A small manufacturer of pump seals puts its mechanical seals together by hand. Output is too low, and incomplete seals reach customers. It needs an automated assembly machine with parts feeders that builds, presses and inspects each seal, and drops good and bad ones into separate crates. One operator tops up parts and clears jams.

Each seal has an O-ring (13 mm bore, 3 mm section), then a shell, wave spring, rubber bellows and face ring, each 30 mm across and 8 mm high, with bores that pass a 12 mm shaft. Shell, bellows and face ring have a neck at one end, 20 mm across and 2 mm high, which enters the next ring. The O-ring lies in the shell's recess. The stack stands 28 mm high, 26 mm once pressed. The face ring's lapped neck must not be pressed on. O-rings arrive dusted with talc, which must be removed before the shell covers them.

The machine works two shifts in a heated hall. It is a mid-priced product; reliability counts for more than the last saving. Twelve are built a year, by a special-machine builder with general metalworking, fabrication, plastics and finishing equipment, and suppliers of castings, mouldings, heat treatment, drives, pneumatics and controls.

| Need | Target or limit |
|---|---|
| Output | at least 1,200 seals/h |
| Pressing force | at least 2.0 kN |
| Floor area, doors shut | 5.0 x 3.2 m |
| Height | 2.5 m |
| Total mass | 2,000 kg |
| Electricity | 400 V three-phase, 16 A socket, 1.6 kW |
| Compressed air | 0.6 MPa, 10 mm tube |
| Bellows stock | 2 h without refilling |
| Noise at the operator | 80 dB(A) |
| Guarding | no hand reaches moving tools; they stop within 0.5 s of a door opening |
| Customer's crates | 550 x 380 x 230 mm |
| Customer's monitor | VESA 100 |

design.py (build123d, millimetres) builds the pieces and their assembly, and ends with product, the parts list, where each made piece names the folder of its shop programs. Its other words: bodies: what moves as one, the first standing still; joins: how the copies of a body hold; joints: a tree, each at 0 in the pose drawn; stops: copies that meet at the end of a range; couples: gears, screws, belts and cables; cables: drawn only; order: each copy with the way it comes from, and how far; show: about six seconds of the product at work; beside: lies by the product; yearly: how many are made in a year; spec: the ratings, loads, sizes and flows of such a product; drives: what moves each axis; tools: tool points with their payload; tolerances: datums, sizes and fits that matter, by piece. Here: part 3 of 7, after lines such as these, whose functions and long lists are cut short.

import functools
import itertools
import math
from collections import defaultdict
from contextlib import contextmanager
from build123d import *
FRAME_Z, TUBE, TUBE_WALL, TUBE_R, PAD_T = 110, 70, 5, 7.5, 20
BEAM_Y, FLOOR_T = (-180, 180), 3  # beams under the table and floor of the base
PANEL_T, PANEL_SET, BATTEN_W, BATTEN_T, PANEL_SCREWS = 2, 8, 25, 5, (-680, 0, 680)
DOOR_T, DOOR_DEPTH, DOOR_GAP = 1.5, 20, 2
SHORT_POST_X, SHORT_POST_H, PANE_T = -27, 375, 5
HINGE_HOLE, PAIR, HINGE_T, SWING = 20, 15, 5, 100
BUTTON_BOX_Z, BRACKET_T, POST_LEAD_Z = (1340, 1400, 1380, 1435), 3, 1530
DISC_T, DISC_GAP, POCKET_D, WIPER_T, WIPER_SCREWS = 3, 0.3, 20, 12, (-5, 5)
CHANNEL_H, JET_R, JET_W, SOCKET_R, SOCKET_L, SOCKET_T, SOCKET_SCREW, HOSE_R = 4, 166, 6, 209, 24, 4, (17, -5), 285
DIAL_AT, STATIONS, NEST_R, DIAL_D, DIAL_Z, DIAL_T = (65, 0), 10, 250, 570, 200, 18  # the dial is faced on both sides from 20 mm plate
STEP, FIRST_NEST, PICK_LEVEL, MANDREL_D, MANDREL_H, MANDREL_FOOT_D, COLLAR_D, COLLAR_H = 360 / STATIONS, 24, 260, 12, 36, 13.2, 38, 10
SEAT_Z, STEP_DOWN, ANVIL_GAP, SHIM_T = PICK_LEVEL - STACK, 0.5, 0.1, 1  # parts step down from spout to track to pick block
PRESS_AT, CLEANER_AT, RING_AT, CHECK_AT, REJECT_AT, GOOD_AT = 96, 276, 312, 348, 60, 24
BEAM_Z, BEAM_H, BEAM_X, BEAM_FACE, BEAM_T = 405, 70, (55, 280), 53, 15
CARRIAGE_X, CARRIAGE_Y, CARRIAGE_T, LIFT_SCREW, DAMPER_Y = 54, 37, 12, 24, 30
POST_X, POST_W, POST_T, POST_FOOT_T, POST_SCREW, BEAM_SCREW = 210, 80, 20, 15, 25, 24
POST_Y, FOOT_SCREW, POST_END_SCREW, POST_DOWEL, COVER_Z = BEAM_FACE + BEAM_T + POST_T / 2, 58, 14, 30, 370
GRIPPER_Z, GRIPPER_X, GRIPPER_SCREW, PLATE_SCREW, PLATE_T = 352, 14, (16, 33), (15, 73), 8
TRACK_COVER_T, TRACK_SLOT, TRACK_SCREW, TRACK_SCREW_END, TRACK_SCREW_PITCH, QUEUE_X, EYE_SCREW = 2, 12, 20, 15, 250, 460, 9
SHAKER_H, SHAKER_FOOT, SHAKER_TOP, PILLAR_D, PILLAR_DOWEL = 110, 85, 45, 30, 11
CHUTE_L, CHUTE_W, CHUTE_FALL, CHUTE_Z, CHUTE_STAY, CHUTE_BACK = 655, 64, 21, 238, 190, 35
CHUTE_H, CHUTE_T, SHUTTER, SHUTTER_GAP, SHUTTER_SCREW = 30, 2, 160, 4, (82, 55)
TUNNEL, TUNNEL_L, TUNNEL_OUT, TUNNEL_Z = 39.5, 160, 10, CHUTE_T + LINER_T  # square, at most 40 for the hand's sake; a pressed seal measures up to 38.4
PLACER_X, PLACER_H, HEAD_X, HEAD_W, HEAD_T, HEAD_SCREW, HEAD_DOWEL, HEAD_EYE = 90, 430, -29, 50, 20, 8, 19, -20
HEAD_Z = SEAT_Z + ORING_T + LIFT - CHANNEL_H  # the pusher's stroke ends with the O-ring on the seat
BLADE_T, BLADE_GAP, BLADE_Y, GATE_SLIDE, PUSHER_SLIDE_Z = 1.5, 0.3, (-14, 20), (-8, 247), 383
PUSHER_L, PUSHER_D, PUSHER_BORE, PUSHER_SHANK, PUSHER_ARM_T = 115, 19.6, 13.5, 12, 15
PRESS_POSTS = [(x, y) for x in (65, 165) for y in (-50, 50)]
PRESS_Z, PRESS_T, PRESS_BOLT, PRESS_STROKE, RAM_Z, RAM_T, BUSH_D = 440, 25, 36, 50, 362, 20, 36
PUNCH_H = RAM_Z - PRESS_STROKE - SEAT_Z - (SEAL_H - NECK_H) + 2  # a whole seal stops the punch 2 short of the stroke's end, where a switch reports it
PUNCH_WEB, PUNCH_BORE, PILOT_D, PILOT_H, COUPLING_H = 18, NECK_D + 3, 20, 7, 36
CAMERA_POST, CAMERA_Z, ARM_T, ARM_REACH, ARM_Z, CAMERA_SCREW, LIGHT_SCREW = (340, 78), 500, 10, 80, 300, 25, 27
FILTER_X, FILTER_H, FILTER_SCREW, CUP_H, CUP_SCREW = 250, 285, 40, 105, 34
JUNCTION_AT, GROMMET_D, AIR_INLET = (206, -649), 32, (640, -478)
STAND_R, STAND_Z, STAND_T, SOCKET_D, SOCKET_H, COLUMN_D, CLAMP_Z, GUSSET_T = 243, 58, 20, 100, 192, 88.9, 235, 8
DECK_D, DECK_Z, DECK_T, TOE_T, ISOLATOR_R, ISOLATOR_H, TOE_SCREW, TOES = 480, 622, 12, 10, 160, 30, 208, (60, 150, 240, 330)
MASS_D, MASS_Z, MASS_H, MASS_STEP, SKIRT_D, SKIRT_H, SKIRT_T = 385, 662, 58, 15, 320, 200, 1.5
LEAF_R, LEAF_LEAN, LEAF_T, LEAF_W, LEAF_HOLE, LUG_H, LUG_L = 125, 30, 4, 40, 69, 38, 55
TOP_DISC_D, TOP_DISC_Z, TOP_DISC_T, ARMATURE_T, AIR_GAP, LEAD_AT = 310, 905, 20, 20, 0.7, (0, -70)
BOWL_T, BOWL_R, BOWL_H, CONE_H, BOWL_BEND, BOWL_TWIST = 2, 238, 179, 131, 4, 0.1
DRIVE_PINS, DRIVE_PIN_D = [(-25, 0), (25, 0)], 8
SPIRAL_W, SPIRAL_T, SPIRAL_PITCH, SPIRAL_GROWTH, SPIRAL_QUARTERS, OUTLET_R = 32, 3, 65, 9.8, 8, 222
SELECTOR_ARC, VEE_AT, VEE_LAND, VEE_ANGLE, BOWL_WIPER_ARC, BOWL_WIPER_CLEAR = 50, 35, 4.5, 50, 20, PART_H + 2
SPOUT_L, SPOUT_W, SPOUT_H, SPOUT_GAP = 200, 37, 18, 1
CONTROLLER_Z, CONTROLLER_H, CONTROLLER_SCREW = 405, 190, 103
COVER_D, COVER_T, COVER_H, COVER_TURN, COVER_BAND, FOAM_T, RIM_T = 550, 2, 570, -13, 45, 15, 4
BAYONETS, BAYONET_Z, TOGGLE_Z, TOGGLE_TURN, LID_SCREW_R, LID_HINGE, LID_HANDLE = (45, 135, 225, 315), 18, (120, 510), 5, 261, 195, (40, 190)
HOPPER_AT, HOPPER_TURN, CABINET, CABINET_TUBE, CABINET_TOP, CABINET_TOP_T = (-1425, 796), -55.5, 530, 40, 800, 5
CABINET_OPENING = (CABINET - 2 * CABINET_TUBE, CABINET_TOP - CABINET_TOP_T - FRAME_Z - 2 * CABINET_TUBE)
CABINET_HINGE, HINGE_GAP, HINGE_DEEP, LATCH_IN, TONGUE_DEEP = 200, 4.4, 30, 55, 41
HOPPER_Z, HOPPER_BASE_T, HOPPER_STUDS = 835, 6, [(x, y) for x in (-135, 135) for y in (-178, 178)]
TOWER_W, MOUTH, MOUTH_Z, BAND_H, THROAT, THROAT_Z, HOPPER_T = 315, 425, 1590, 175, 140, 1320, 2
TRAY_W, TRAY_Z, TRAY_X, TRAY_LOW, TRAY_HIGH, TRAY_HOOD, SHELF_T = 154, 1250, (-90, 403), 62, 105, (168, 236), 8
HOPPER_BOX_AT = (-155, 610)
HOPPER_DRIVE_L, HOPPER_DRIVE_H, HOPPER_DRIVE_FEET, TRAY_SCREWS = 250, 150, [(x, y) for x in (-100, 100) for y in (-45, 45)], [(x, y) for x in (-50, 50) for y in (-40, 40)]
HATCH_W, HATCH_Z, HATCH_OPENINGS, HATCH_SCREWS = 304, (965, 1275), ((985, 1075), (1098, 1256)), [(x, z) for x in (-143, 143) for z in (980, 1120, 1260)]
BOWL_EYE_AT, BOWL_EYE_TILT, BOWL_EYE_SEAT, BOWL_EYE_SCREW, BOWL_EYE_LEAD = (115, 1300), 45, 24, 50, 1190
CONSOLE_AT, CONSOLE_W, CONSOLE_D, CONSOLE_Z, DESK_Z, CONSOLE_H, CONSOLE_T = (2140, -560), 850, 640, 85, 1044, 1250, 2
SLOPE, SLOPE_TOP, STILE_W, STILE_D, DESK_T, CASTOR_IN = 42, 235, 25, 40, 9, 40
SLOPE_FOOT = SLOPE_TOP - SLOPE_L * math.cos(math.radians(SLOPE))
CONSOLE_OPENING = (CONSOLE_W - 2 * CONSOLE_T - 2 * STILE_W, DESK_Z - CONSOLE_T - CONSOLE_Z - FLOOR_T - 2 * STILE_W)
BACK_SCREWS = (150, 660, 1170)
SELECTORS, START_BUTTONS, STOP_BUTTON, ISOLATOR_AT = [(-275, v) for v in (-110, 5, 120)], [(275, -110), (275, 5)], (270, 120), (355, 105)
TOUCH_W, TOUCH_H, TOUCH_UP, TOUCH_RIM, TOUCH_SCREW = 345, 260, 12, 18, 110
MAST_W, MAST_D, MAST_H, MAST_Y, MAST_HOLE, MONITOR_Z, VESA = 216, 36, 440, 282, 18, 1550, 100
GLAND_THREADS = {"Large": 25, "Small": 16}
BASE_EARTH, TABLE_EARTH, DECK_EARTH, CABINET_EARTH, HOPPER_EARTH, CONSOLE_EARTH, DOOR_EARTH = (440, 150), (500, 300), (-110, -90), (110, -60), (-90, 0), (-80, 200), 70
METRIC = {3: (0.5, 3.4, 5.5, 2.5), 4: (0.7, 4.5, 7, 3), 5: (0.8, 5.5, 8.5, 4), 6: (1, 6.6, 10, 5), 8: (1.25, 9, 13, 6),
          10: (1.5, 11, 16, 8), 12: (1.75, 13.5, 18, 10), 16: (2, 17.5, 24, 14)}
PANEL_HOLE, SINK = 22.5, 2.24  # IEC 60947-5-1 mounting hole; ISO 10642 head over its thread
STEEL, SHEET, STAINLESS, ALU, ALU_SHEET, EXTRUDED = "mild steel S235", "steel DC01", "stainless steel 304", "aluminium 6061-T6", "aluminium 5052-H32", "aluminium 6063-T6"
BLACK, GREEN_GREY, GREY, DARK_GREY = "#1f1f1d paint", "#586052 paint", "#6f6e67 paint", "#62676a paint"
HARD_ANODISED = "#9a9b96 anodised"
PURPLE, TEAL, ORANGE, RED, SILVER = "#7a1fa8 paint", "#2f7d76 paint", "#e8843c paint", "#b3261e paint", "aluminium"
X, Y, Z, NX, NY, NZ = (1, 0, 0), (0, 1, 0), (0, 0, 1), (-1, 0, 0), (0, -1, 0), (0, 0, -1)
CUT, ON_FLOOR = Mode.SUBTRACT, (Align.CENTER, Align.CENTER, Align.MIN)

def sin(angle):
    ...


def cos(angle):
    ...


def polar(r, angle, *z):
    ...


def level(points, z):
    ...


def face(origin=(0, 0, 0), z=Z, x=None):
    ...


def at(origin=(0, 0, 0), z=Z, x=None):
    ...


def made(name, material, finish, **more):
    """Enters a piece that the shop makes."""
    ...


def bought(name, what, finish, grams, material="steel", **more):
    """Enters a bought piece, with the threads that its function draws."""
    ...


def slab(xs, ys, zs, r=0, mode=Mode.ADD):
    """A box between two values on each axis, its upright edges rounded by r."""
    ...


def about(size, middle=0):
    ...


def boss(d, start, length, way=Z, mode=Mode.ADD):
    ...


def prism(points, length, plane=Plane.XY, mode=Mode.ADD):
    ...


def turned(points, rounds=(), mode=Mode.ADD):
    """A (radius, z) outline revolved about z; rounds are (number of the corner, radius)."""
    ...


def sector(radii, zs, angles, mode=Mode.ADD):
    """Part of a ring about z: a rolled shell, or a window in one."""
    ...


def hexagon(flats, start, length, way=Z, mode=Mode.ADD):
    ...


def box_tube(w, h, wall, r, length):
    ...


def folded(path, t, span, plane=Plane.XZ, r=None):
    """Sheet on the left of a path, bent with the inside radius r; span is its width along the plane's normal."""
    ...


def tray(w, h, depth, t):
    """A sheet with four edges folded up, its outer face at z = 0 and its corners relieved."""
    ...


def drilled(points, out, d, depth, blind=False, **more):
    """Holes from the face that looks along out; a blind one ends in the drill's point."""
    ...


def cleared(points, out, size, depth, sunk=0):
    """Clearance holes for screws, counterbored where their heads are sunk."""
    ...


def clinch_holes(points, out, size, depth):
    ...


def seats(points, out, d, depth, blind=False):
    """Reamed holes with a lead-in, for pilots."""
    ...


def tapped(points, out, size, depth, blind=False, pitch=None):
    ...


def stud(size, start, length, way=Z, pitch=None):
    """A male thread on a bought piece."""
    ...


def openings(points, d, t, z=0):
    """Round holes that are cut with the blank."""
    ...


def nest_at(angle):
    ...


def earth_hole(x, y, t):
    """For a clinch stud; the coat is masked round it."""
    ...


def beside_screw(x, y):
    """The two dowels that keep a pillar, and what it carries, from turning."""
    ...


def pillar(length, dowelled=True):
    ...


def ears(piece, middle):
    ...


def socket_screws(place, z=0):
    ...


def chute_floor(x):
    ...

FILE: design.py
@made("Tunnel cheek", STAINLESS, "stainless steel")
def make_tunnel_cheek():  # the weld at its upper end is dressed to a ramp; the liner passes under it
    with BuildPart() as cheek:
        slab((-TUNNEL_L, 0), about(CHUTE_T), (0, TUNNEL - 0.5))
    return cheek.part


@made("Chute stay", STAINLESS, "stainless steel")
def make_chute_stay():
    top = chute_floor(CHUTE_STAY)
    with BuildPart() as stay:
        folded([(-40 * cos(CHUTE_FALL), top + 40 * sin(CHUTE_FALL)), (0, top), (0, 2), (45, 2)][::-1], 2, about(110))
        for y in (-45, 45):
            boss(6.6, (28, y, 0), 2, mode=CUT)
    return stay.part


# ------------------------------------------------------------------ O-ring placer: the ring stops flat on a gate, and a sleeve pushes it down the mandrel
PLACER_SLIDES = {"O-ring gate": Pos(PLACER_X - CARRIAGE_X, *GATE_SLIDE) * Rot(-90, 0, 0), "O-ring pusher": Pos(PLACER_X - CARRIAGE_X, 0, PUSHER_SLIDE_Z)}
SLIDE_FACE_X, HEAD_MID, PUSHER_ARM_Z = PLACER_X - CARRIAGE_X + GRIPPER_X + PLATE_T, HEAD_Z + HEAD_T / 2, HEAD_Z + CHANNEL_H + PUSHER_L
HEAD_SOCKET = at((HEAD_X, 0, HEAD_Z + CHANNEL_H / 2), NX)


def slide_body_screws(x):
    return [(x, *tuple((slide * Pos(0, 0, z)).position)[1:]) for slide in PLACER_SLIDES.values() for z in (-LIFT_SCREW, LIFT_SCREW)]


def slide_table_screws(name, x):
    return [(x, *tuple((PLACER_SLIDES[name] * Pos(0, s * PLATE_SCREW[0], GRIPPER_Z + PLATE_SCREW[1] - BEAM_Z)).position)[1:]) for s in (-1, 1)]


@made("Placer post", ALU, SILVER)
def make_placer_post():
    back = PLACER_X + POST_T
    with BuildPart() as post:
        slab((PLACER_X, back), about(POST_W), (0, PLACER_H))
        cleared(slide_body_screws(back), X, 5, POST_T, POST_T - CARRIAGE_T)
        cleared([(back, y, HEAD_MID) for y in (-HEAD_SCREW, HEAD_SCREW)], X, 6, POST_T)
        drilled([(back, y, HEAD_MID) for y in (-HEAD_DOWEL, HEAD_DOWEL)], X, 4, POST_T, ream=True)
        tapped([(back - POST_T / 2, y, 0) for y in (-POST_END_SCREW, POST_END_SCREW)], NZ, 8, 20, True)
        drilled([(back - POST_T / 2, y, 0) for y in (-POST_DOWEL, POST_DOWEL)], NZ, 8, 14, True, ream=True)
    return post.part


@made("Placer head", ALU, HARD_ANODISED)
def make_placer_head():  # the channel in its underside ends in the sleeve's bore
    top = HEAD_Z + HEAD_T
    with BuildPart() as head:
        slab((HEAD_X, PLACER_X), about(HEAD_W), (HEAD_Z, top))
        slab((HEAD_X, 0), about(POCKET_D), (HEAD_Z, HEAD_Z + CHANNEL_H), mode=CUT)
        seats([(0, 0, top)], Z, POCKET_D, HEAD_T)
        drilled([(HEAD_EYE, 0, top)], Z, 4, HEAD_T - CHANNEL_H)
        tapped([(HEAD_EYE, EYE_SCREW, top)], Z, 4, 10, True)
        tapped(socket_screws(HEAD_SOCKET), NX, 4, 10, True)
        tapped([(PLACER_X, y, HEAD_MID) for y in (-HEAD_SCREW, HEAD_SCREW)], X, 6, 14, True)
        drilled([(PLACER_X, y, HEAD_MID) for y in (-HEAD_DOWEL, HEAD_DOWEL)], X, 4, 10, True, ream=True)
    return head.part


@made("Gate blade", STAINLESS, "stainless steel")
def make_gate_blade():  # is the channel's floor until it is drawn aside
    top = HEAD_Z - BLADE_GAP
    with BuildPart() as blade:
        folded([(SLIDE_FACE_X, GATE_SLIDE[1] - 23), (SLIDE_FACE_X, top), (HEAD_X + 0.5, top)], BLADE_T, (-BLADE_Y[1], -BLADE_Y[0]))
        cleared(slide_table_screws("O-ring gate", SLIDE_FACE_X), X, 5, BLADE_T)
    return blade.part


@made("Pusher arm", ALU, SILVER)
def make_pusher_arm():
    with BuildPart() as arm:
        slab((-12, SLIDE_FACE_X), about(20), (0, PUSHER_ARM_T), 4)
        slab((SLIDE_FACE_X - CARRIAGE_T, SLIDE_FACE_X), about(HEAD_W), (0, PUSHER_ARM_T))
        seats([(0, 0, 0)], NZ, PUSHER_SHANK, PUSHER_ARM_T)
        cleared([(x, y, z - PUSHER_ARM_Z) for x, y, z in slide_table_screws("O-ring pusher", SLIDE_FACE_X)], X, 5, CARRIAGE_T)
    return arm.part


PUSHER_DEEP, PUSHER_SHANK_R = MANDREL_H + 2, PUSHER_SHANK / 2 + 0.02
PUSHER_PROFILE = [(0, 0), (PUSHER_D / 2 - 0.5, 0), (PUSHER_D / 2, 0.5), (PUSHER_D / 2, PUSHER_L), (PUSHER_SHANK_R + 0.6, PUSHER_L), (PUSHER_SHANK_R, PUSHER_L + 0.6),
                  (PUSHER_SHANK_R, PUSHER_L + PUSHER_ARM_T - 1), (PUSHER_SHANK_R - 0.5, PUSHER_L + PUSHER_ARM_T), (0, PUSHER_L + PUSHER_ARM_T)]


@made("Pusher sleeve", STAINLESS, "stainless steel")
def make_pusher_sleeve():
    with BuildPart() as sleeve:
        turned(PUSHER_PROFILE)
        drilled([(0, 0, 0)], NZ, PUSHER_BORE, PUSHER_DEEP, True)
    return sleeve.part


# ------------------------------------------------------------------ press, camera, cleaner, checks
PRESS_BOLTS = [(x, y) for x in (-PRESS_BOLT, PRESS_BOLT) for y in (-PRESS_BOLT, PRESS_BOLT)]
PRESS_CYLINDER = "compact air cylinder ISO 21287, 80 x 50, with pilot check valve and two magnetic switches"


PILOT_R = PILOT_D / 2 - 0.015
POST_END = [(0, -PILOT_H), (PILOT_R - 0.7, -PILOT_H), (PILOT_R, 0.7 - PILOT_H), (PILOT_R, -0.6), (PILOT_R + 0.6, 0), (PILLAR_D / 2 - 0.7, 0), (PILLAR_D / 2, 0.7)]


@made("Press post", "hardened shaft steel", "chrome")
def make_press_post():  # its pilots sit in the table and the head
    with BuildPart() as post:
        turned(POST_END + [(r, PRESS_Z - z) for r, z in POST_END[::-1]])
        tapped([(0, 0, -PILOT_H)], NZ, 10, 28, True)
        tapped([(0, 0, PRESS_Z + PILOT_H)], Z, 10, 28, True)
    return post.part


@bought("Anvil shim", "laminated shim 48 x 11 x 1, peeled in steps of 0.05", "brass", 14, "brass")
def make_anvil_shim():  # sets the anvil's gap under the dial
    with BuildPart() as shim:
        sector((5.5, 24), (0, SHIM_T), (0, 360))
    return shim.part


@made("Anvil", "steel C45", "blackened steel")
def make_anvil():  # shimmed to stand just under the dial, which yields onto it
    with BuildPart() as anvil:
        turned(ANVIL_PROFILE)
        tapped([(0, 0, 0)], NZ, 10, 25, True)
    return anvil.part


ANVIL_H = DIAL_Z - ANVIL_GAP - SHIM_T
ANVIL_PROFILE = [(0, 0), (23, 0), (24, 1), (24, ANVIL_H - 1), (23, ANVIL_H), (0, ANVIL_H)]


@made("Press head", STEEL, "#9aa03c paint")
def make_press_head():
    with BuildPart() as head:
        slab((-62, 190), about(140), (0, PRESS_T), 12)
        openings([(0, 0)], 30, PRESS_T)
        cleared(level(PRESS_POSTS + PRESS_BOLTS, PRESS_T), Z, 10, PRESS_T)
        seats(level(PRESS_POSTS, 0), NZ, PILOT_D, PILOT_H + 1, True)
    return head.part


PRESS_BODY, PRESS_LENGTH, PRESS_CAP = 96, 54 + PRESS_STROKE, 18


@bought("Press cylinder", PRESS_CYLINDER, "#a82a26 anodised", 1500, "aluminium")
def make_press_cylinder():  # stands right over its nest, not out between the posts
    with BuildPart() as cylinder:
        slab(about(PRESS_BODY), about(PRESS_BODY), (0, PRESS_LENGTH), 8)
        with PolarLocations(PRESS_BODY / 2, 4), GridLocations(0, 30, 1, 2):
            Box(10, 5, PRESS_LENGTH, align=ON_FLOOR, mode=CUT)
        boss(80, (0, 0, PRESS_CAP), PRESS_STROKE + 20, mode=CUT)
        boss(20.06, (0, 0, 0), PRESS_CAP, mode=CUT)
        tapped(level(PRESS_BOLTS, 0), NZ, 10, 20, True)
        drilled(level(PRESS_BOLTS, PRESS_LENGTH), Z, 12, 10)
    return cylinder.part


@bought("Press rod", PRESS_CYLINDER, "chrome", 700)
def make_press_rod():  # ordered with an extended rod
    tip, piston = RAM_Z + RAM_T + COUPLING_H - PRESS_Z - PRESS_T, PRESS_CAP + PRESS_STROKE
    with BuildPart() as rod:
        turned([(0, tip), (10, tip), (10, piston), (39.96, piston), (39.96, piston + 20), (0, piston + 20)])
        tapped([(0, 0, tip)], NZ, 12, 20, True)
    return rod.part


@bought("Rod coupling", "floating coupling M12, 1 mm of radial play, 5 kN", "zinc steel", 190)
def make_rod_coupling():  # leaves the guiding to the bushes; drawn in one piece
    with BuildPart() as coupling:
        turned([(0, 0), (15, 0), (16, 1), (16, COUPLING_H - 9), (15, COUPLING_H - 8), (0, COUPLING_H - 8)])
        hexagon(19, (0, 0, COUPLING_H - 8), 8)
        stud(12, (0, 0, COUPLING_H), 16)
        tapped([(0, 0, 0)], NZ, 12, 20, True)
    return coupling.part


RAM_X, RAM_W = (-30, 95), 160


@made("Ram plate", ALU, SILVER)
def make_ram_plate():
    with BuildPart() as ram:
        slab(RAM_X, about(RAM_W), (0, RAM_T))
        openings(PRESS_POSTS[:2], BUSH_D, RAM_T)
        seats([(0, 0, 0)], NZ, PILOT_D, RAM_T)
    return ram.part


@bought("Ram bush", "flanged bronze bush 30 x 36 x 36, graphite plugged", "bronze", 95, "bronze")
def make_ram_bush():
    with BuildPart() as bush:
        turned([(15.04, -31), (BUSH_D / 2 - 0.5, -31), (BUSH_D / 2 + 0.025, -29), (BUSH_D / 2 + 0.025, 0), (21, 0), (21, 5), (15.04, 5)])
    return bush.part


PUNCH_TOP, PUNCH_HOLE_R = PUNCH_H + RAM_T - 0.5, METRIC[12][1] / 2
PUNCH_PROFILE = [(PUNCH_BORE / 2, 0), (14.5, 0), (15, 0.5), (15, PUNCH_H - 12), (19, PUNCH_H - 8), (19, PUNCH_H), (PILOT_R + 0.6, PUNCH_H), (PILOT_R, PUNCH_H + 0.6),
                 (PILOT_R, PUNCH_TOP - 0.7), (PILOT_R - 0.7, PUNCH_TOP), (PUNCH_HOLE_R, PUNCH_TOP), (PUNCH_HOLE_R, PUNCH_H - PUNCH_WEB),
                 (PUNCH_BORE / 2 - 0.6, PUNCH_H - PUNCH_WEB), (PUNCH_BORE / 2, PUNCH_H - PUNCH_WEB - 0.6)]


@made("Punch", "tool steel O1", "steel")
def make_punch():  # presses on the face ring's shoulder, clear of its lapped neck
    with BuildPart() as punch:
        turned(PUNCH_PROFILE)
    return punch.part


@made("Sensor pillar", ALU, SILVER)
def make_sensor_pillar():
    return pillar(ARM_Z)


@made("Sensor arm", ALU, SILVER)
def make_sensor_arm():
    with BuildPart() as arm:
        slab((-20, ARM_REACH + 20), about(40), (0, ARM_T), 8)
        tapped([(0, 0, ARM_T)], Z, 24, ARM_T, pitch=1.5)
        cleared([(ARM_REACH, 0, ARM_T)], Z, 8, ARM_T)
        drilled(level(beside_screw(ARM_REACH, 0), ARM_T), Z, 4, ARM_T, ream=True)
    return arm.part


@bought("Nest sensor", "background-suppression sensor M18 in an M24x1.5 bush, 24 V 1 W", "nickel", 80, "brass")
def make_nest_sensor():
    with BuildPart() as sensor:
        stud(24, (0, 0, 0), 11, NZ, 1.5)
        hexagon(30, (0, 0, 0), 5)
        boss(18, (0, 0, 5), 40)
    return sensor.part


@made("Camera pillar", ALU, SILVER)
def make_camera_pillar():
    return pillar(CAMERA_Z)


CAMERA_FOOT = tuple(Vector(DIAL_AT) + Vector(polar(*CAMERA_POST)) - Vector(nest_at(REJECT_AT)))[:2]
CAMERA_REACH = math.hypot(*CAMERA_FOOT)


@made("Camera arm", ALU, "black anodised")
def make_camera_arm():
    with BuildPart() as arm:
        slab((-40, 40), about(70), (0, ARM_T), 8)
        slab((30, CAMERA_REACH + 20), about(40), (0, ARM_T), 8)
        openings([(0, 0)], 32, ARM_T)
        cleared([(CAMERA_REACH, 0, ARM_T)], Z, 8, ARM_T)
        drilled(level(beside_screw(CAMERA_REACH, 0), ARM_T), Z, 4, ARM_T, ream=True)
        tapped([point for s in (-1, 1) for point in ((0, s * CAMERA_SCREW, ARM_T), (s * LIGHT_SCREW, 0, ARM_T))], Z, 4, ARM_T)
    return arm.part


@bought("Camera", "GigE camera 5 MP with 25 mm lens and flange, 24 V 4 W", "black anodised", 220, "aluminium")
def make_camera():
    with BuildPart() as camera:
        slab(about(30), about(62), (0, 5), 4)
        boss(30, (0, 0, -8), 44)
        slab(about(30), about(30), (36, 80), 2)
        cleared([(0, y, 5) for y in (-CAMERA_SCREW, CAMERA_SCREW)], Z, 4, 5)
    return camera.part


@bought("Ring light", "LED ring light 70 mm, 24 V 6 W", "black anodised", 140, "aluminium")
def make_ring_light():
    with BuildPart() as light:
        turned([(17, 0), (35, 0), (35, -22), (30, -22), (17, -12)])
        cleared([(x, 0, -22) for x in (-LIGHT_SCREW, LIGHT_SCREW)], NZ, 4, 22, 14)
    return light.part


@bought("Dust extractor", "air-driven dust extractor with filter, 42 mm inlet", "#9fa6b4 paint", 2600)
def make_dust_extractor():
    with BuildPart() as box:
        slab(about(120), about(120), (0, FILTER_H), 6)
        boss(42, (15, 0, FILTER_H), 20)
        boss(34, (15, 0, FILTER_H - 20), 40, mode=CUT)
        tapped([(0, y, 0) for y in (-FILTER_SCREW, FILTER_SCREW)], NZ, 8, 16, True)
        tapped([(-42, y, FILTER_H) for y in (-25, 25)], Z, 6, 14, True)
    return box.part


@made("Cup arm", ALU, SILVER)
def make_cup_arm():
    with BuildPart() as arm:
        slab((-45, FILTER_X - 25), about(90), (0, ARM_T), 10)
        openings([(0, 0)], 50, ARM_T)
        cleared([(0, y, ARM_T) for y in (-CUP_SCREW, CUP_SCREW)], Z, 4, ARM_T)
        cleared([(FILTER_X - 42, y, ARM_T) for y in (-25, 25)], Z, 6, ARM_T)
    return arm.part


CUP_PROFILE = [(25, 0), (43.5, 0), (44, 0.5), (44, CUP_H - 1), (43, CUP_H), (21, CUP_H), (21, CUP_H + 19), (20, CUP_H + 20), (17, CUP_H + 20), (17, CUP_H - 20), (25, CUP_H - 34)]


@made("Suction cup", ALU, "#a82a26 anodised")
def make_suction_cup():
    with BuildPart() as cup:
        turned(CUP_PROFILE)
        tapped([(0, y, 0) for y in (-CUP_SCREW, CUP_SCREW)], NZ, 4, 12, True)
    return cup.part


# ------------------------------------------------------------------ bowl feeders and their stands
STAND_TOP, CLAMP_TURN = STAND_Z + STAND_T, -60

COLUMN_H = DECK_Z - DECK_T - STAND_TOP


STAND_FEET = [polar(STAND_R, a) for a in (0, 120, 240)]


@made("Stand plate", STEEL, BLACK)
def make_stand_plate():
    with BuildPart() as plate:
        prism([tuple((Rot(0, 0, a) * Pos(STAND_R + 26, y)).position)[:2] for a in (0, 120, 240) for y in (-28, 28)], STAND_T)
        tapped(level(STAND_FEET, STAND_T), Z, 16, STAND_T)
    return plate.part


@made("Stand socket", STEEL, TEAL)
def make_stand_socket():
    with BuildPart() as socket:
        sector((SOCKET_D / 2 - 5, SOCKET_D / 2), (0, SOCKET_H), (0, 360))
        cleared([polar(SOCKET_D / 2, CLAMP_TURN, CLAMP_Z - STAND_TOP)], polar(1, CLAMP_TURN, 0), 12, 7)
    return socket.part


@made("Clamp boss", STEEL, TEAL)
def make_clamp_boss():
    with BuildPart() as bush:
        boss(28, (0, 0, 0), 15)
        tapped([(0, 0, 15)], Z, 12, 15)
    return bush.part


@made("Stand gusset", STEEL, "#2c4f4d paint")
def make_stand_gusset():
    with BuildPart() as gusset:
        prism([(12, 0), (110, 0), (110, 12), (12, 150), (0, 150), (0, 12)], GUSSET_T)
    return gusset.part


@made("Stand column", STEEL, TEAL)
def make_stand_column():
    with BuildPart() as column:
        sector((COLUMN_D / 2 - 5, COLUMN_D / 2), (0, COLUMN_H), (0, 360))
    return column.part


def deck(d):
    with BuildPart() as plate:
        boss(d, (0, 0, 0), DECK_T)
        openings([(0, 0), LEAD_AT], 16, DECK_T)
        tapped([polar(TOE_SCREW, a, DECK_T) for a in TOES], Z, 8, DECK_T)
        tapped([(*DECK_EARTH, DECK_T)], Z, 5, DECK_T)
    return plate.part


@made("Feeder deck", STEEL, "#9d93a8 paint")
def make_feeder_deck():
    return deck(DECK_D)


@made("Cover deck", STEEL, "#7a7771 paint")
def make_cover_deck():
    return deck(COVER_D)


@made("Controller plate", STEEL, "#d8d5cc paint")
def make_controller_plate():
    with BuildPart() as plate:
        slab(about(95), about(2 * CONTROLLER_SCREW + 22), (0, 5), 4)
        tapped([(x, s * CONTROLLER_SCREW, 5) for x, s in ((-32, -1), (32, 1))], Z, 5, 5)
    return plate.part


CONTROLLER = "vibratory feeder controller 230 V 3 A with fuse and switch"


@bought("Feeder controller", CONTROLLER, "#d4668c paint", 1300, "aluminium")
def make_feeder_controller():
    with BuildPart() as box:
        slab(about(90), about(2 * CONTROLLER_SCREW + 18), (0, 3), 3)
        slab(about(90), about(CONTROLLER_H), (3, 105), 3)
        cleared([(x, s * CONTROLLER_SCREW, 3) for x, s in ((-32, -1), (32, 1))], Z, 5, 3)
    return box.part


@bought("Controller keypad", CONTROLLER, "#c9bd3a plastic", 40, "ABS")
def make_controller_keypad():
    with BuildPart() as keypad:
        slab(about(60), about(120), (0, 2), 3)
        boss(22, (0, -30, 2), 12)
    return keypad.part


@made("Feeder toe", STEEL, PURPLE)
def make_feeder_toe():
    with BuildPart() as toe:
        with BuildSketch():
            Circle(22)
            with Locations((TOE_SCREW - ISOLATOR_R + 8, 0)):
                Circle(11)
            Polygon(polar(22, 78), polar(22, -78), (TOE_SCREW - ISOLATOR_R + 8 + 11 * cos(78), -11 * sin(78)), (TOE_SCREW - ISOLATOR_R + 8 + 11 * cos(78), 11 * sin(78)), align=None)
        extrude(amount=TOE_T)
        tapped([(0, 0, TOE_T)], Z, 8, TOE_T)
        cleared([(TOE_SCREW - ISOLATOR_R, 0, TOE_T)], Z, 8, TOE_T)
    return toe.part


@bought("Isolator", "rubber-metal mount 40 x 30, two M8 studs, 45 Shore", PURPLE, 85)
def make_isolator():
    with BuildPart() as mount:
        boss(40, (0, 0, 0), ISOLATOR_H)
        stud(8, (0, 0, 0), 9, NZ)
        stud(8, (0, 0, ISOLATOR_H), 14)
    return mount.part


BOWL_DRIVE = "vibratory bowl drive 230 V 160 VA, 50 Hz: electromagnetic actuator on four leaf springs at 30 degrees, top disc 310 with M12 and two drive pins"
MASS_TOP, SKIRT_IN = MASS_H + MASS_STEP, SKIRT_D / 2 - SKIRT_T
LEAF_Z = (MASS_Z + MASS_TOP + TOP_DISC_Z) / 2
LEAVES = [Rot(0, 0, a) * Pos(LEAF_R, 0, LEAF_Z) for a in range(0, 360, 90)]


def spring_lugs(flip):
    """The slanted seats of the leaves, under them or, flipped, over them"""
    foot = MASS_Z + MASS_TOP - LEAF_Z
    seat = [(-z * sin(LEAF_LEAN) / cos(LEAF_LEAN) - LEAF_T / 2 / cos(LEAF_LEAN), z) for z in (foot, foot + LUG_H)]
    for leaf in LEAVES:
        prism([(seat[0][0] - LUG_L, foot), *seat, (seat[0][0] - LUG_L, foot + LUG_H)], LEAF_W, Plane(leaf * Rot(180 * flip, 0, 0) * Plane.YZ.offset(-LEAF_W / 2).location))


@bought("Feeder base", BOWL_DRIVE, PURPLE, 52000, "cast iron")
def make_feeder_base():
    """The base and the top disc of the drive have z = 0 on the floor."""
    rim = [(0, 0), (MASS_D / 2 - 2, 0), (MASS_D / 2, 2), (MASS_D / 2, MASS_H), (SKIRT_IN, MASS_H), (SKIRT_IN, MASS_TOP), (0, MASS_TOP)]
    with BuildPart() as base:
        turned([(r, MASS_Z + z) for r, z in rim], [(3, 16)])
        spring_lugs(False)
        tapped([polar(ISOLATOR_R, a, MASS_Z) for a in TOES], NZ, 8, 18, True)
        drilled([(*LEAD_AT, MASS_Z + MASS_TOP)], Z, 14, MASS_TOP)
    return base.part


@bought("Leaf spring", BOWL_DRIVE, "blackened steel", 290, "spring steel")
def make_leaf_spring():  # with its two clamp plates and screws
    with BuildPart() as leaf:
        slab(about(LEAF_W), about(2 * LEAF_HOLE + 28), about(LEAF_T))
        for s in (-1, 1):
            slab(about(LEAF_W), about(28, s * LEAF_HOLE), (-s * LEAF_T / 2, -s * (LEAF_T / 2 + 4)))
            hexagon(16, (0, s * LEAF_HOLE, -s * (LEAF_T / 2 + 4)), 6.4, (0, 0, -s))
    return leaf.part


@bought("Feeder magnet", BOWL_DRIVE, "#33343a paint", 4400)
def make_feeder_magnet():
    top = TOP_DISC_Z - ARMATURE_T - AIR_GAP - MASS_Z - MASS_TOP
    with BuildPart() as magnet:
        slab(about(148), about(50), (0, 10), 4)
        slab(about(100), about(44), (10, 70))
        slab(about(66), about(78), (70, top - 8), 10)
        with Locations((0, 0, 70)), GridLocations(42, 0, 3, 1):
            Box(16, 44, top - 70, align=ON_FLOOR)
        for x in (-62, 62):
            hexagon(13, (x, 0, 10), 5.3)
    return magnet.part


@bought("Armature", BOWL_DRIVE, "blackened steel", 780)
def make_armature():
    with BuildPart() as armature:
        slab(about(100), about(50), (0, ARMATURE_T))
    return armature.part


@bought("Top disc", BOWL_DRIVE, SILVER, 4700, "aluminium")
def make_top_disc():
    with BuildPart() as disc:
        boss(TOP_DISC_D, (0, 0, TOP_DISC_Z), TOP_DISC_T)
        spring_lugs(True)
        for pin in DRIVE_PINS:
            boss(DRIVE_PIN_D - 0.04, (*pin, TOP_DISC_Z + TOP_DISC_T), BOWL_T - 0.1)
        tapped([(0, 0, TOP_DISC_Z + TOP_DISC_T)], Z, 12, TOP_DISC_T)
    return disc.part


@bought("Feeder skirt", BOWL_DRIVE, PURPLE, 2350)
def make_feeder_skirt():
    with BuildPart() as skirt:
        sector((SKIRT_IN + 0.02, SKIRT_D / 2), (0, SKIRT_H), (0, 360))
    return skirt.part


CONE_SLOPE = 4 * SPIRAL_GROWTH / SPIRAL_PITCH
BOWL_FLOOR_R, SPOUT_Z = BOWL_R - CONE_H * CONE_SLOPE, CONE_H + SPIRAL_T - BOWL_T
BOWL_CORNER = BOWL_T * (math.hypot(1, CONE_SLOPE) - CONE_SLOPE), BOWL_T * (math.hypot(1, CONE_SLOPE) - 1) / CONE_SLOPE
BOWL_INSIDE, NOTCH_Y = [(0, 0), (BOWL_FLOOR_R, 0), (BOWL_R, CONE_H), (BOWL_R, BOWL_H)], SPOUT_W / 2 + 0.3 - OUTLET_R


@made("Bowl", STAINLESS, PURPLE)
def make_bowl():
    """z = 0 is its floor, inside; the spout leaves through the notch toward +x."""
    outside = [(BOWL_R + BOWL_T, BOWL_H), (BOWL_R + BOWL_T, CONE_H - BOWL_CORNER[1]), (BOWL_FLOOR_R + BOWL_CORNER[0], -BOWL_T), (0, -BOWL_T)]
    with BuildPart() as bowl:
        turned(BOWL_INSIDE + outside, [(1, BOWL_BEND), (2, BOWL_BEND), (5, BOWL_BEND + BOWL_T), (6, BOWL_BEND + BOWL_T)])
        slab((0, BOWL_R), (NOTCH_Y, -BOWL_R - 10), (SPOUT_Z - 0.1, BOWL_H), mode=CUT)
        drilled([(0, 0, 0)], Z, 12.5, BOWL_T)
        drilled(level(DRIVE_PINS, 0), Z, DRIVE_PIN_D, BOWL_T, ream=True)
    return bowl.part


def spiral_arcs():
    """Quarter turns from the floor up to the selector, with the last one's end at -y: centre, radius, start angle and start height of the strip's middle."""
    arcs = []
    for k in range(SPIRAL_QUARTERS):
        left = SPIRAL_QUARTERS - k
        start = -90 - 90 * left
        centre = polar(SPIRAL_GROWTH / math.sqrt(2), start + 135)
        radius = BOWL_R - 0.38 - SPIRAL_W / 2 - SPIRAL_GROWTH * (left - 0.5)
        arcs.append((centre, radius, start, CONE_H + SPIRAL_T / 2 - SPIRAL_PITCH * left / 4))
    return arcs


@made("Bowl spiral", STAINLESS, PURPLE)
def make_bowl_spiral():  # a strip rolled on edge
    with BuildPart() as spiral:
        for centre, radius, start, z in spiral_arcs():
            place = Pos(*centre, z) * Rot(0, 0, start)
            section = place * Pos(radius, 0) * Plane.XZ.location * Face.make_rect(SPIRAL_W, SPIRAL_T)
            sweep(section, place * Edge.make_helix(SPIRAL_PITCH, SPIRAL_PITCH / 4, radius), is_frenet=True)
    return spiral.part


RAMP_L, RAMP_T, RAMP_RADII = 62, 1, (126, 156)


@made("Spiral ramp", STAINLESS, PURPLE)
def make_spiral_ramp():
    """Leads from the floor up onto the spiral, which starts at x = 0; the weld along its lower edge is dressed flush"""
    with BuildPart() as ramp:
        with BuildSketch(), Locations((SPIRAL_GROWTH / 2, 0)):
            Circle(RAMP_RADII[1])
            Circle(RAMP_RADII[0], mode=CUT)
            with Locations((-SPIRAL_GROWTH / 2, 0)):
                Rectangle(RAMP_L, BOWL_R, align=(Align.MIN, Align.MIN), mode=Mode.INTERSECT)
        extrude(amount=RAMP_T)
    return ramp.part


RAMP_Z = spiral_arcs()[0][3] + SPIRAL_T / 2 - RAMP_T
SPIRAL_TURN = Rot(0, 0, -SELECTOR_ARC)
RAMP_PLACE = Rot(0, 0, spiral_arcs()[0][2] - 90) * Pos(0.05 - SPIRAL_GROWTH / 2, 0, RAMP_Z) * Rot(0, math.degrees(math.asin(RAMP_Z / RAMP_L)), 0)


LEDGE_R, LEDGE_START = BOWL_R - 0.2, SPIRAL_GROWTH / 2 + 0.05


@made("Bowl selector", STAINLESS, PURPLE)
def make_bowl_selector():
    """The level ledge from the spiral's end, at -y, to the spout. A part on its wide end bridges the vee, one on its neck falls back"""
    with BuildPart() as selector:
        with BuildSketch():
            Circle(LEDGE_R)
            Circle(BOWL_R - SPIRAL_W, mode=CUT)
            Polygon((LEDGE_START, -2 * BOWL_R), polar(2 * BOWL_R, SELECTOR_ARC - 90), polar(BOWL_R / 2, SELECTOR_ARC - 90), (LEDGE_START, -BOWL_R / 2), align=None, mode=Mode.INTERSECT)
            with PolarLocations(BOWL_R - VEE_LAND, 1, VEE_AT - 90):
                Polygon((0, 0), polar(2 * SPIRAL_W, 180 - VEE_ANGLE), polar(2 * SPIRAL_W, 180 + VEE_ANGLE), align=None, mode=CUT)
        extrude(amount=SPIRAL_T)
    return selector.part


@made("Bowl wiper", STAINLESS, PURPLE)
def make_bowl_wiper():
    """Stands over the selector's start, and sweeps off what rides on another part or stands on edge"""
    with BuildPart() as wiper:
        with BuildSketch():
            Circle(BOWL_R - 0.05)
            Polygon(polar(BOWL_R, -90), polar(2 * BOWL_R, BOWL_WIPER_ARC - 90), polar(BOWL_R - SPIRAL_W - 4, BOWL_WIPER_ARC - 90), align=None, mode=Mode.INTERSECT)
        extrude(amount=SPIRAL_T)
    return wiper.part


@made("Bowl spout", STAINLESS, PURPLE)
def make_bowl_spout():
    with BuildPart() as spout:
        folded([(-SPOUT_W / 2, SPOUT_H), (-SPOUT_W / 2, 0), (SPOUT_W / 2, 0), (SPOUT_W / 2, SPOUT_H)], BOWL_T, (0.05, SPOUT_L), Plane.YZ)
    return spout.part


@bought("Bowl screw", "bowl centre screw M12 x 20 with 70 mm pan, coated", PURPLE, 130, "stainless steel 304")
def make_bowl_screw():
    with BuildPart() as screw:
        turned([(0, 0), (35, 0), (35, 0.5), (11, 8), (0, 8)])
        stud(12, (0, 0, 0), 20, NZ)
        hexagon(10, (0, 0, 8), 6, NZ, CUT)
    return screw.part


# ------------------------------------------------------------------ sound cover: x runs along the lid's hinge
SHELL_R = COVER_D / 2 - 0.3
SHELL_RADII, FOAM_RADII = (SHELL_R - COVER_T, SHELL_R), (SHELL_R - COVER_T - FOAM_T, SHELL_R - COVER_T)
FRONT_HALF, REAR_HALF, SPOUT_WINDOW, FOAM_Z = (180.2, 359.8), (0.2, 179.8), ((390, 475), (326, 360)), (40, COVER_H - 6)
REAR_WINDOW = (SPOUT_WINDOW[0], (0, TOGGLE_TURN + 2))  # clears the spout while the cover turns out of its bayonets
BAND_RADII, BAND_ARC = (COVER_D / 2 + 0.1, COVER_D / 2 + 2.1), (0.05, 359.95)
BAND_SLOTS = [slot for a in BAYONETS for slot in (((DECK_T + BAYONET_Z - 2.5, DECK_T + BAYONET_Z + 2.5), (a - 14, a + 1.5)), ((DECK_T + BAYONET_Z, COVER_BAND), (a - 14, a - 12.5)))]


def cover_screws(arc):
    return [(a, BAYONET_Z) for a in BAYONETS if arc[0] < a < arc[1]] + [(a, z) for a in (round(arc[0]) + TOGGLE_TURN, round(arc[1]) - TOGGLE_TURN) for z in TOGGLE_Z]


def cover_half(arc, window):
    with BuildPart() as half:
        sector(SHELL_RADII, (0, COVER_H), arc)
        sector((FOAM_RADII[0], COVER_D), *window, CUT)
        for a, z in cover_screws(arc):
            clinch_holes([polar(SHELL_R, a, z)], polar(1, a, 0), 4, COVER_T + 0.5)
    return half.part


@made("Front cover half", STAINLESS, "#74706a paint")
def make_front_cover_half():
    return cover_half(FRONT_HALF, SPOUT_WINDOW)


@made("Rear cover half", STAINLESS, "#74706a paint")
def make_rear_cover_half():
    return cover_half(REAR_HALF, REAR_WINDOW)


FRONT_FOAM, REAR_FOAM = (180 + TOGGLE_TURN + 2, 360 - TOGGLE_TURN - 2), (TOGGLE_TURN + 2, 180 - TOGGLE_TURN - 2)


@made("Front cover foam", "foam", "#2a2b2d foam")
def make_front_cover_foam():
    with BuildPart() as foam:
        sector(FOAM_RADII, FOAM_Z, FRONT_FOAM)
        sector((FOAM_RADII[0] - 1, COVER_D), *SPOUT_WINDOW, CUT)
    return foam.part


@made("Rear cover foam", "foam", "#2a2b2d foam")
def make_rear_cover_foam():
    with BuildPart() as foam:
        sector(FOAM_RADII, FOAM_Z, REAR_FOAM)
    return foam.part


@made("Cover band", STEEL, "#7a7771 paint")
def make_cover_band():
    with BuildPart() as band:
        sector(BAND_RADII, (0, COVER_BAND), BAND_ARC)
        for slot in BAND_SLOTS:
            sector((SHELL_R, COVER_D), *slot, CUT)
    return band.part


LID_SCREWS = [polar(LID_SCREW_R, a) for a in (20, 90, 160)]


@made("Cover rim", STAINLESS, "#5f5e5b paint")
def make_cover_rim():
    with BuildPart() as rim:
        sector((SHELL_R - 22, SHELL_R), (0, RIM_T), REAR_HALF)
        tapped(level(LID_SCREWS, RIM_T), Z, 4, RIM_T)
    return rim.part


def half_lid():
    boss(2 * SHELL_R - 10, (0, 0, 0), PANE_T)
    slab(about(COVER_D), (-COVER_D, DOOR_GAP), (0, PANE_T), mode=CUT)
    openings([(s * LID_HINGE + x, HINGE_HOLE) for s in (-1, 1) for x in (-PAIR, PAIR)], 5.5, PANE_T)


LID_HOLE = (0, 140)


@made("Fixed lid", "PC", "#56535a plastic")
def make_fixed_lid():
    with BuildPart() as lid:
        half_lid()
        openings([LID_HOLE], 105, PANE_T)
        openings(LID_SCREWS, 4.5, PANE_T)
    return lid.part


@made("Hinged lid", "PC", "clear")
def make_hinged_lid():
    with BuildPart() as lid:
        half_lid()
        openings([(s * LID_HANDLE[0], LID_HANDLE[1]) for s in (-1, 1)], 5.5, PANE_T)
    return lid.part


@bought("Lid handle", "bow handle 80 centres, 10 mm bar, M5", "chrome", 70)
def make_lid_handle():
    with BuildPart() as handle:
        with BuildLine(Plane.XZ) as bow:
            FilletPolyline((-LID_HANDLE[0], 0), (-LID_HANDLE[0], 32), (LID_HANDLE[0], 32), (LID_HANDLE[0], 0), radius=10)
        with BuildSketch(Plane(bow.line @ 0, z_dir=bow.line % 0)):
            Circle(5)
        sweep()
        tapped([(s * LID_HANDLE[0], 0, 0) for s in (-1, 1)], NZ, 5, 10, True)
    return handle.part


@bought("Toggle latch", "toggle latch with keeper for a 550 mm drum, stainless", "chrome", 45)
def make_toggle_latch():
    with BuildPart() as latch:
        sector((SHELL_R + 0.02, SHELL_R + 3), about(26), (-TOGGLE_TURN - 2, TOGGLE_TURN + 2))
        slab((SHELL_R + 2, SHELL_R + 16), about(34), about(18), 3)
        slab((SHELL_R + 12, SHELL_R + 16), about(56, 8), (6, 11))
        for a in (-TOGGLE_TURN, TOGGLE_TURN):
            cleared([polar(SHELL_R + 3, a, 0)], polar(1, a, 0), 4, 4)
    return latch.part


# ------------------------------------------------------------------ hopper: x toward the bowl, the cabinet's door at -y
CABINET_LEG_Z, CABINET_FRAME_TOP, CABINET_AT = FRAME_Z + PAD_T, CABINET_TOP - CABINET_TOP_T, (CABINET - CABINET_TUBE) / 2
CABINET_MID = (FRAME_Z + CABINET_FRAME_TOP) / 2
HINGE_TUBE = 4, 5  # wall and corner radius of the tubes that the hinges are screwed to
HINGE_HOLES = [s * CABINET_HINGE + dz for s in (-1, 1) for dz in (-PAIR, PAIR)]


def cabinet_tube(length):
    box_tube(CABINET_TUBE, CABINET_TUBE, 2, 3, length)


@made("Cabinet leg", STEEL, GREY)
def make_cabinet_leg():
    with BuildPart() as leg:
        cabinet_tube(CABINET_FRAME_TOP - CABINET_LEG_Z)
    return leg.part


@made("Cabinet hinge leg", STEEL, GREY)
def make_cabinet_hinge_leg():
    with BuildPart() as leg:
        box_tube(CABINET_TUBE, CABINET_TUBE, *HINGE_TUBE, CABINET_FRAME_TOP - CABINET_LEG_Z)
        tapped([(-CABINET_TUBE / 2, HINGE_DEEP - CABINET_TUBE / 2, CABINET_MID - CABINET_LEG_Z + z) for z in HINGE_HOLES], NX, 4, HINGE_TUBE[0])
    return leg.part


@made("Cabinet rail", STEEL, GREY)
def make_cabinet_rail():
    with BuildPart() as rail:
        cabinet_tube(CABINET_OPENING[0])
    return rail.part


@made("Cabinet pad", STEEL, GREY)
def make_cabinet_pad():
    with BuildPart() as pad:
        slab(about(CABINET_TUBE), about(CABINET_TUBE), (0, CABINET_LEG_Z - FRAME_Z), 3)
        tapped([(0, 0, CABINET_LEG_Z - FRAME_Z)], Z, 16, CABINET_LEG_Z - FRAME_Z)
    return pad.part


@made("Cabinet panel", SHEET, GREY)
def make_cabinet_panel():
    with BuildPart() as panel:
        slab(about(CABINET_OPENING[0] - 0.1), about(CABINET_OPENING[1] - 0.1), (0, DOOR_T), 2)
    return panel.part


@made("Cabinet top", STEEL, "#55544f paint")
def make_cabinet_top():
    with BuildPart() as top:
        slab(about(CABINET), about(CABINET), (0, CABINET_TOP_T), 3)
        openings([(0, 0)], GROMMET_D, CABINET_TOP_T)
        cleared(level(HOPPER_STUDS, CABINET_TOP_T), Z, 8, CABINET_TOP_T)
        tapped([(*CABINET_EARTH, CABINET_TOP_T)], Z, 5, CABINET_TOP_T)
    return top.part


def cabinet_door(opening, latch_y):
    """Its hinges are at -x; gives the middle of the opening in its own x."""
    w, middle = opening[0] - HINGE_GAP - 4, (4 - HINGE_GAP) / 2
    tray(w, opening[1] - 8, DOOR_DEPTH, DOOR_T)
    earth_hole(middle - opening[0] / 2 + DOOR_EARTH, 0, DOOR_T)
    openings([(middle + opening[0] / 2 - LATCH_IN, latch_y)], PANEL_HOLE, DOOR_T)
    return middle


CABINET_LATCH_Y, CONSOLE_LATCH_Y = 35, -40


@made("Cabinet door", SHEET, GREY)
def make_cabinet_door():
    with BuildPart() as door:
        x, y = cabinet_door(CABINET_OPENING, CABINET_LATCH_Y) - HOPPER_BOX_AT[0], HOPPER_BOX_AT[1] - CABINET_MID
        openings([(x - 30, y), (x + 30, y)], 4.5, DOOR_T)
        openings([(x, y)], 30, DOOR_T)
    return door.part


@bought("Hopper controller", "hopper controller 230 V 1 A with fuse, switch and 24 V input for a level sensor", "#aab0c4 paint", 420, "aluminium")
def make_hopper_controller():
    with BuildPart() as box:
        prism([(-45, 0), (45, 0), (45, 28), (32, 45), (-45, 45)], 85, Plane.YZ.offset(-42.5))
        tapped([(x, 0, 0) for x in (-30, 30)], NZ, 4, 10, True)
    return box.part


@bought("Hopper mount", "anti-vibration mount 30 x 35 with M8 studs, the upper one 120 long", DARK_GREY, 110)
def make_hopper_mount():
    with BuildPart() as mount:
        boss(30, (0, 0, 0), HOPPER_Z - CABINET_TOP)
        stud(8, (0, 0, 0), 16, NZ)
        stud(8, (0, 0, HOPPER_Z - CABINET_TOP), 120)
    return mount.part


@made("Hopper base", STEEL, DARK_GREY)
def make_hopper_base():
    with BuildPart() as base:
        slab(about(TOWER_W + 10), about(2 * HOPPER_STUDS[-1][1] + 34), (0, HOPPER_BASE_T), 6)
        openings(HOPPER_STUDS, 9, HOPPER_BASE_T)
        openings([(0, 0)], 50, HOPPER_BASE_T)
        tapped([(*HOPPER_EARTH, HOPPER_BASE_T)], Z, 5, HOPPER_BASE_T)
    return base.part


TOWER_Z, FUNNEL_Z = HOPPER_Z + HOPPER_BASE_T, MOUTH_Z - BAND_H
FUNNEL_FALL = (FUNNEL_Z - THROAT_Z) / ((MOUTH - THROAT) / 2)
TOWER_H = math.floor(FUNNEL_Z - FUNNEL_FALL * ((MOUTH - TOWER_W) / 2 + HOPPER_T) - TOWER_Z)
SHELF_Z = TRAY_Z - HOPPER_DRIVE_H - SHELF_T
BOWL_EYE_SCREWS = [(BOWL_EYE_AT[0] + y, BOWL_EYE_AT[1] - BOWL_EYE_SCREW) for y in (-PAIR, PAIR)]


def tower_half():
    """Two walls of the four, with the seams at the corners."""
    h = TOWER_W / 2
    folded([(HOPPER_T - h, -h), (h, -h), (h, h)], HOPPER_T, (0, TOWER_H), Plane.XY)


@made("Tower back", SHEET, DARK_GREY)
def make_tower_back():
    with BuildPart() as back:
        tower_half()
        with BuildSketch(Plane.XZ.offset(TOWER_W / 2)):  # the drive goes in through the upper opening, its screws through the lower
            for low, high in HATCH_OPENINGS:
                with Locations((0, (low + high) / 2 - TOWER_Z)):
                    RectangleRounded(HOPPER_DRIVE_L + 14, high - low, 3)
        extrude(amount=-HOPPER_T, mode=CUT)
        clinch_holes([(x, -TOWER_W / 2, z - TOWER_Z) for x, z in HATCH_SCREWS], NY, 5, HOPPER_T)
    return back.part


@made("Tower hatch", SHEET, DARK_GREY)
def make_tower_hatch():
    with BuildPart() as hatch:
        slab(about(HATCH_W), HATCH_Z, (0, HOPPER_T), 6)
        openings(HATCH_SCREWS, 5.5, HOPPER_T)
    return hatch.part


@made("Tower front", SHEET, DARK_GREY)
def make_tower_front():
    with BuildPart() as front:
        tower_half()
        with BuildSketch(Plane.YZ.offset(TOWER_W / 2)), Locations((0, TRAY_Z + TRAY_LOW / 2 - TOWER_Z)):
            RectangleRounded(TRAY_W + 8, TRAY_LOW + 8, 3)
        extrude(amount=-HOPPER_T, mode=CUT)
        clinch_holes([(TOWER_W / 2, y, z - TOWER_Z) for y, z in BOWL_EYE_SCREWS], X, 4, HOPPER_T)
        boss(MAST_HOLE, (TOWER_W / 2, BOWL_EYE_AT[0], BOWL_EYE_LEAD - TOWER_Z), HOPPER_T, NX, CUT)
    return front.part


BOWL_EYE = at((BOWL_EYE_SEAT * cos(BOWL_EYE_TILT), 0, BOWL_EYE_SEAT * sin(BOWL_EYE_TILT)), (sin(BOWL_EYE_TILT), 0, -cos(BOWL_EYE_TILT)), Y)


@made("Level bracket", SHEET, DARK_GREY)
def make_level_bracket():  # aims the hopper's level sensor at the floor of the bowl that it fills
    with BuildPart() as bracket:
        folded([polar(BOWL_EYE_SEAT + 14, BOWL_EYE_TILT), (0, 0), (0, -BOWL_EYE_SCREW - 10)], BRACKET_T, about(50))
        cleared([(0, y, -BOWL_EYE_SCREW) for y in (-PAIR, PAIR)], NX, 4, BRACKET_T)
        cleared([tuple((BOWL_EYE * Pos(x, 0, 0)).position) for x in (-PAIR, PAIR)], -Plane(BOWL_EYE).z_dir, 4, BRACKET_T)
    return bracket.part


@bought("Hopper vibrator", "hopper feeder drive 230 V 100 W, 50 Hz, for tray and load to 15 kg", "#b9b56a paint", 11000)
def make_hopper_vibrator():
    """Conveys toward +x: its leaves lean against the feed"""
    top = HOPPER_DRIVE_H
    with BuildPart() as drive:
        slab(about(HOPPER_DRIVE_L), about(130), (0, 30), 6)
        slab((-45, 65), about(90), (30, 110), 8)
        slab((-100, HOPPER_DRIVE_L / 2), about(120), (top - 18, top), 4)
        for x in (-68, 112):
            prism([(x, 30), (x + 5, 30), (x - 22, top - 18), (x - 27, top - 18)], 70, Plane.XZ.offset(-35))
        tapped(level(HOPPER_DRIVE_FEET, 0), NZ, 8, 20, True)
        tapped(level(TRAY_SCREWS, top), Z, 6, 18)
    return drive.part


@made("Hopper shelf", STEEL, DARK_GREY)
def make_hopper_shelf():
    with BuildPart() as shelf:
        slab(about(HOPPER_DRIVE_L), about(TOWER_W - 2 * HOPPER_T - 0.1), (0, SHELF_T), 2)
        openings(HOPPER_DRIVE_FEET, 9, SHELF_T)
    return shelf.part


@made("Funnel side", SHEET, DARK_GREY)
def make_funnel_side():
    """One of four, at +x; z = 0 is the funnel's throat."""
    band, top, fall = FUNNEL_Z - THROAT_Z, MOUTH_Z - THROAT_Z, math.degrees(math.atan(FUNNEL_FALL))
    low, relief = THROAT / 2 - HOPPER_T * sin(fall) - 0.03, MOUTH / 2 - 3 * HOPPER_T
    with BuildPart() as side:
        folded([(THROAT / 2, 0), (MOUTH / 2, band), (MOUTH / 2, top)], HOPPER_T, about(MOUTH - 2 * HOPPER_T - 0.06))
        slope = face((THROAT / 2, 0, 0), (-FUNNEL_FALL, 0, 1), Y)
        run = (low - relief) / cos(fall)
        for s in (-1, 1):
            prism([(s * low, 0), (s * relief, run), (s * MOUTH, run), (s * MOUTH, 0)], 6, slope.offset(-2), CUT)
            slab((0, MOUTH), (s * relief, s * MOUTH), (0, band + 2 * HOPPER_T), mode=CUT)
    return side.part


@made("Hopper tray", SHEET, DARK_GREY)
def make_hopper_tray():
    with BuildPart() as tray_:
        folded([(-TRAY_W / 2, TRAY_HIGH), (-TRAY_W / 2, 0), (TRAY_W / 2, 0), (TRAY_W / 2, TRAY_HIGH)], HOPPER_T, TRAY_X, Plane.YZ)
        slab((TRAY_X[0], TRAY_HOOD[0]), about(TRAY_W), (TRAY_LOW, TRAY_HIGH), mode=CUT)
        prism([(TRAY_HOOD[1], TRAY_HIGH), (TRAY_X[1], 16), (TRAY_X[1], TRAY_HIGH)], TRAY_W, Plane.XZ.offset(-TRAY_W / 2), CUT)
        openings(TRAY_SCREWS, 6.6, HOPPER_T)
    return tray_.part


@made("Tray hood", SHEET, DARK_GREY)
def make_tray_hood():
    with BuildPart() as hood:
        slab(TRAY_HOOD, about(TRAY_W), (0, HOPPER_T))
    return hood.part


@made("Tray end", SHEET, DARK_GREY)
def make_tray_end():
    with BuildPart() as end:
        slab(about(TRAY_W), (0, TRAY_LOW), (0, HOPPER_T), 2)
    return end.part


# ------------------------------------------------------------------ console: its door at -y
CONSOLE_IN, CONSOLE_FLOOR = CONSOLE_W - 2 * CONSOLE_T, CONSOLE_Z + FLOOR_T
CONSOLE_MID, STILE_H = CONSOLE_FLOOR + STILE_W + CONSOLE_OPENING[1] / 2, CONSOLE_OPENING[1] + 2 * STILE_W
CASTORS = [(x * (CONSOLE_W / 2 - CASTOR_IN), y * (CONSOLE_D / 2 - CASTOR_IN - 15)) for x in (-1, 1) for y in (-1, 1)]
BACK_HOLES = [(s * (CONSOLE_IN - BATTEN_W) / 2, z) for s in (-1, 1) for z in BACK_SCREWS]
SLOPE_FACE = face((0, (SLOPE_FOOT + SLOPE_TOP) / 2, (DESK_Z + CONSOLE_H) / 2), (0, -sin(SLOPE), cos(SLOPE)), X)
CONSOLE_GLANDS, COMPUTER_AT, MAST_LEAD, PLUG_AT = [(340, 60), (-250, 60), (-180, 60)], (100, -40), (0, MAST_Y + 16), (420, 420, 32)
CONSOLE_LINKS = {"fieldbus": (-310, 60), "safety": (-125, 60), "camera": (-80, 60)}  # small glands
TOUCH_SCREWS = [(s * (TOUCH_W - TOUCH_RIM) / 2, TOUCH_UP + y) for s in (-1, 1) for y in (-TOUCH_SCREW + 30, TOUCH_SCREW - 30)]


@made("Console side", SHEET, GREY)
def make_console_side():
    half = CONSOLE_D / 2
    with BuildPart() as side:
        prism([(-half, CONSOLE_Z), (half, CONSOLE_Z), (half, CONSOLE_H), (SLOPE_TOP, CONSOLE_H), (SLOPE_FOOT, DESK_Z), (-half, DESK_Z)], CONSOLE_T)
    return side.part


@made("Console top", SHEET, GREY)
def make_console_top():
    half = CONSOLE_D / 2
    with BuildPart() as top:
        folded([(half, CONSOLE_H), (SLOPE_TOP, CONSOLE_H), (SLOPE_FOOT, DESK_Z), (-half, DESK_Z)], CONSOLE_T, about(CONSOLE_IN), Plane.YZ)
        with BuildSketch(SLOPE_FACE):
            with Locations((0, TOUCH_UP)):
                RectangleRounded(TOUCH_W - 2 * TOUCH_RIM, TOUCH_H - 2 * TOUCH_RIM, 2)
            with Locations(*SELECTORS, *START_BUTTONS, STOP_BUTTON, ISOLATOR_AT):
                Circle(PANEL_HOLE / 2)
            with Locations(*TOUCH_SCREWS):
                Circle(2.25)
        extrude(amount=-CONSOLE_T, mode=CUT)
        openings([MAST_LEAD], MAST_HOLE, CONSOLE_T, CONSOLE_H - CONSOLE_T)
    return top.part


@made("Console back", SHEET, GREY)
def make_console_back():  # with vent slots
    with BuildPart() as back:
        slab(about(CONSOLE_IN - 2), (CONSOLE_FLOOR + 1, CONSOLE_H - CONSOLE_T - 1), (0, CONSOLE_T), 2)
        openings(BACK_HOLES, 5.5, CONSOLE_T)
        with BuildSketch():
            with Locations((0, 125), (0, 1120)), GridLocations(130, 14, 5, 3):
                SlotOverall(100, 5)
        extrude(amount=CONSOLE_T, mode=CUT)
    return back.part


@made("Console batten", STEEL, GREY)
def make_console_batten():
    with BuildPart() as batten:
        slab(about(BATTEN_W), (CONSOLE_FLOOR + 10, CONSOLE_H - 12), (0, BATTEN_T))
        tapped([(0, z, BATTEN_T) for z in BACK_SCREWS], Z, 5, BATTEN_T)
    return batten.part


@made("Console floor", STEEL, GREY)
def make_console_floor():
    with BuildPart() as floor:
        slab(about(CONSOLE_IN), about(CONSOLE_D), (0, FLOOR_T))
        openings(CASTORS, 11, FLOOR_T)
        openings(CONSOLE_GLANDS, GLAND_THREADS["Large"] + 0.5, FLOOR_T)
        openings(CONSOLE_LINKS.values(), GLAND_THREADS["Small"] + 0.5, FLOOR_T)
        clinch_holes(level(ears("Vision computer", COMPUTER_AT), FLOOR_T), Z, 5, FLOOR_T)
        earth_hole(*CONSOLE_EARTH, FLOOR_T)
    return floor.part


def console_tube(length):
    box_tube(STILE_W, STILE_D, 2, 3, length)
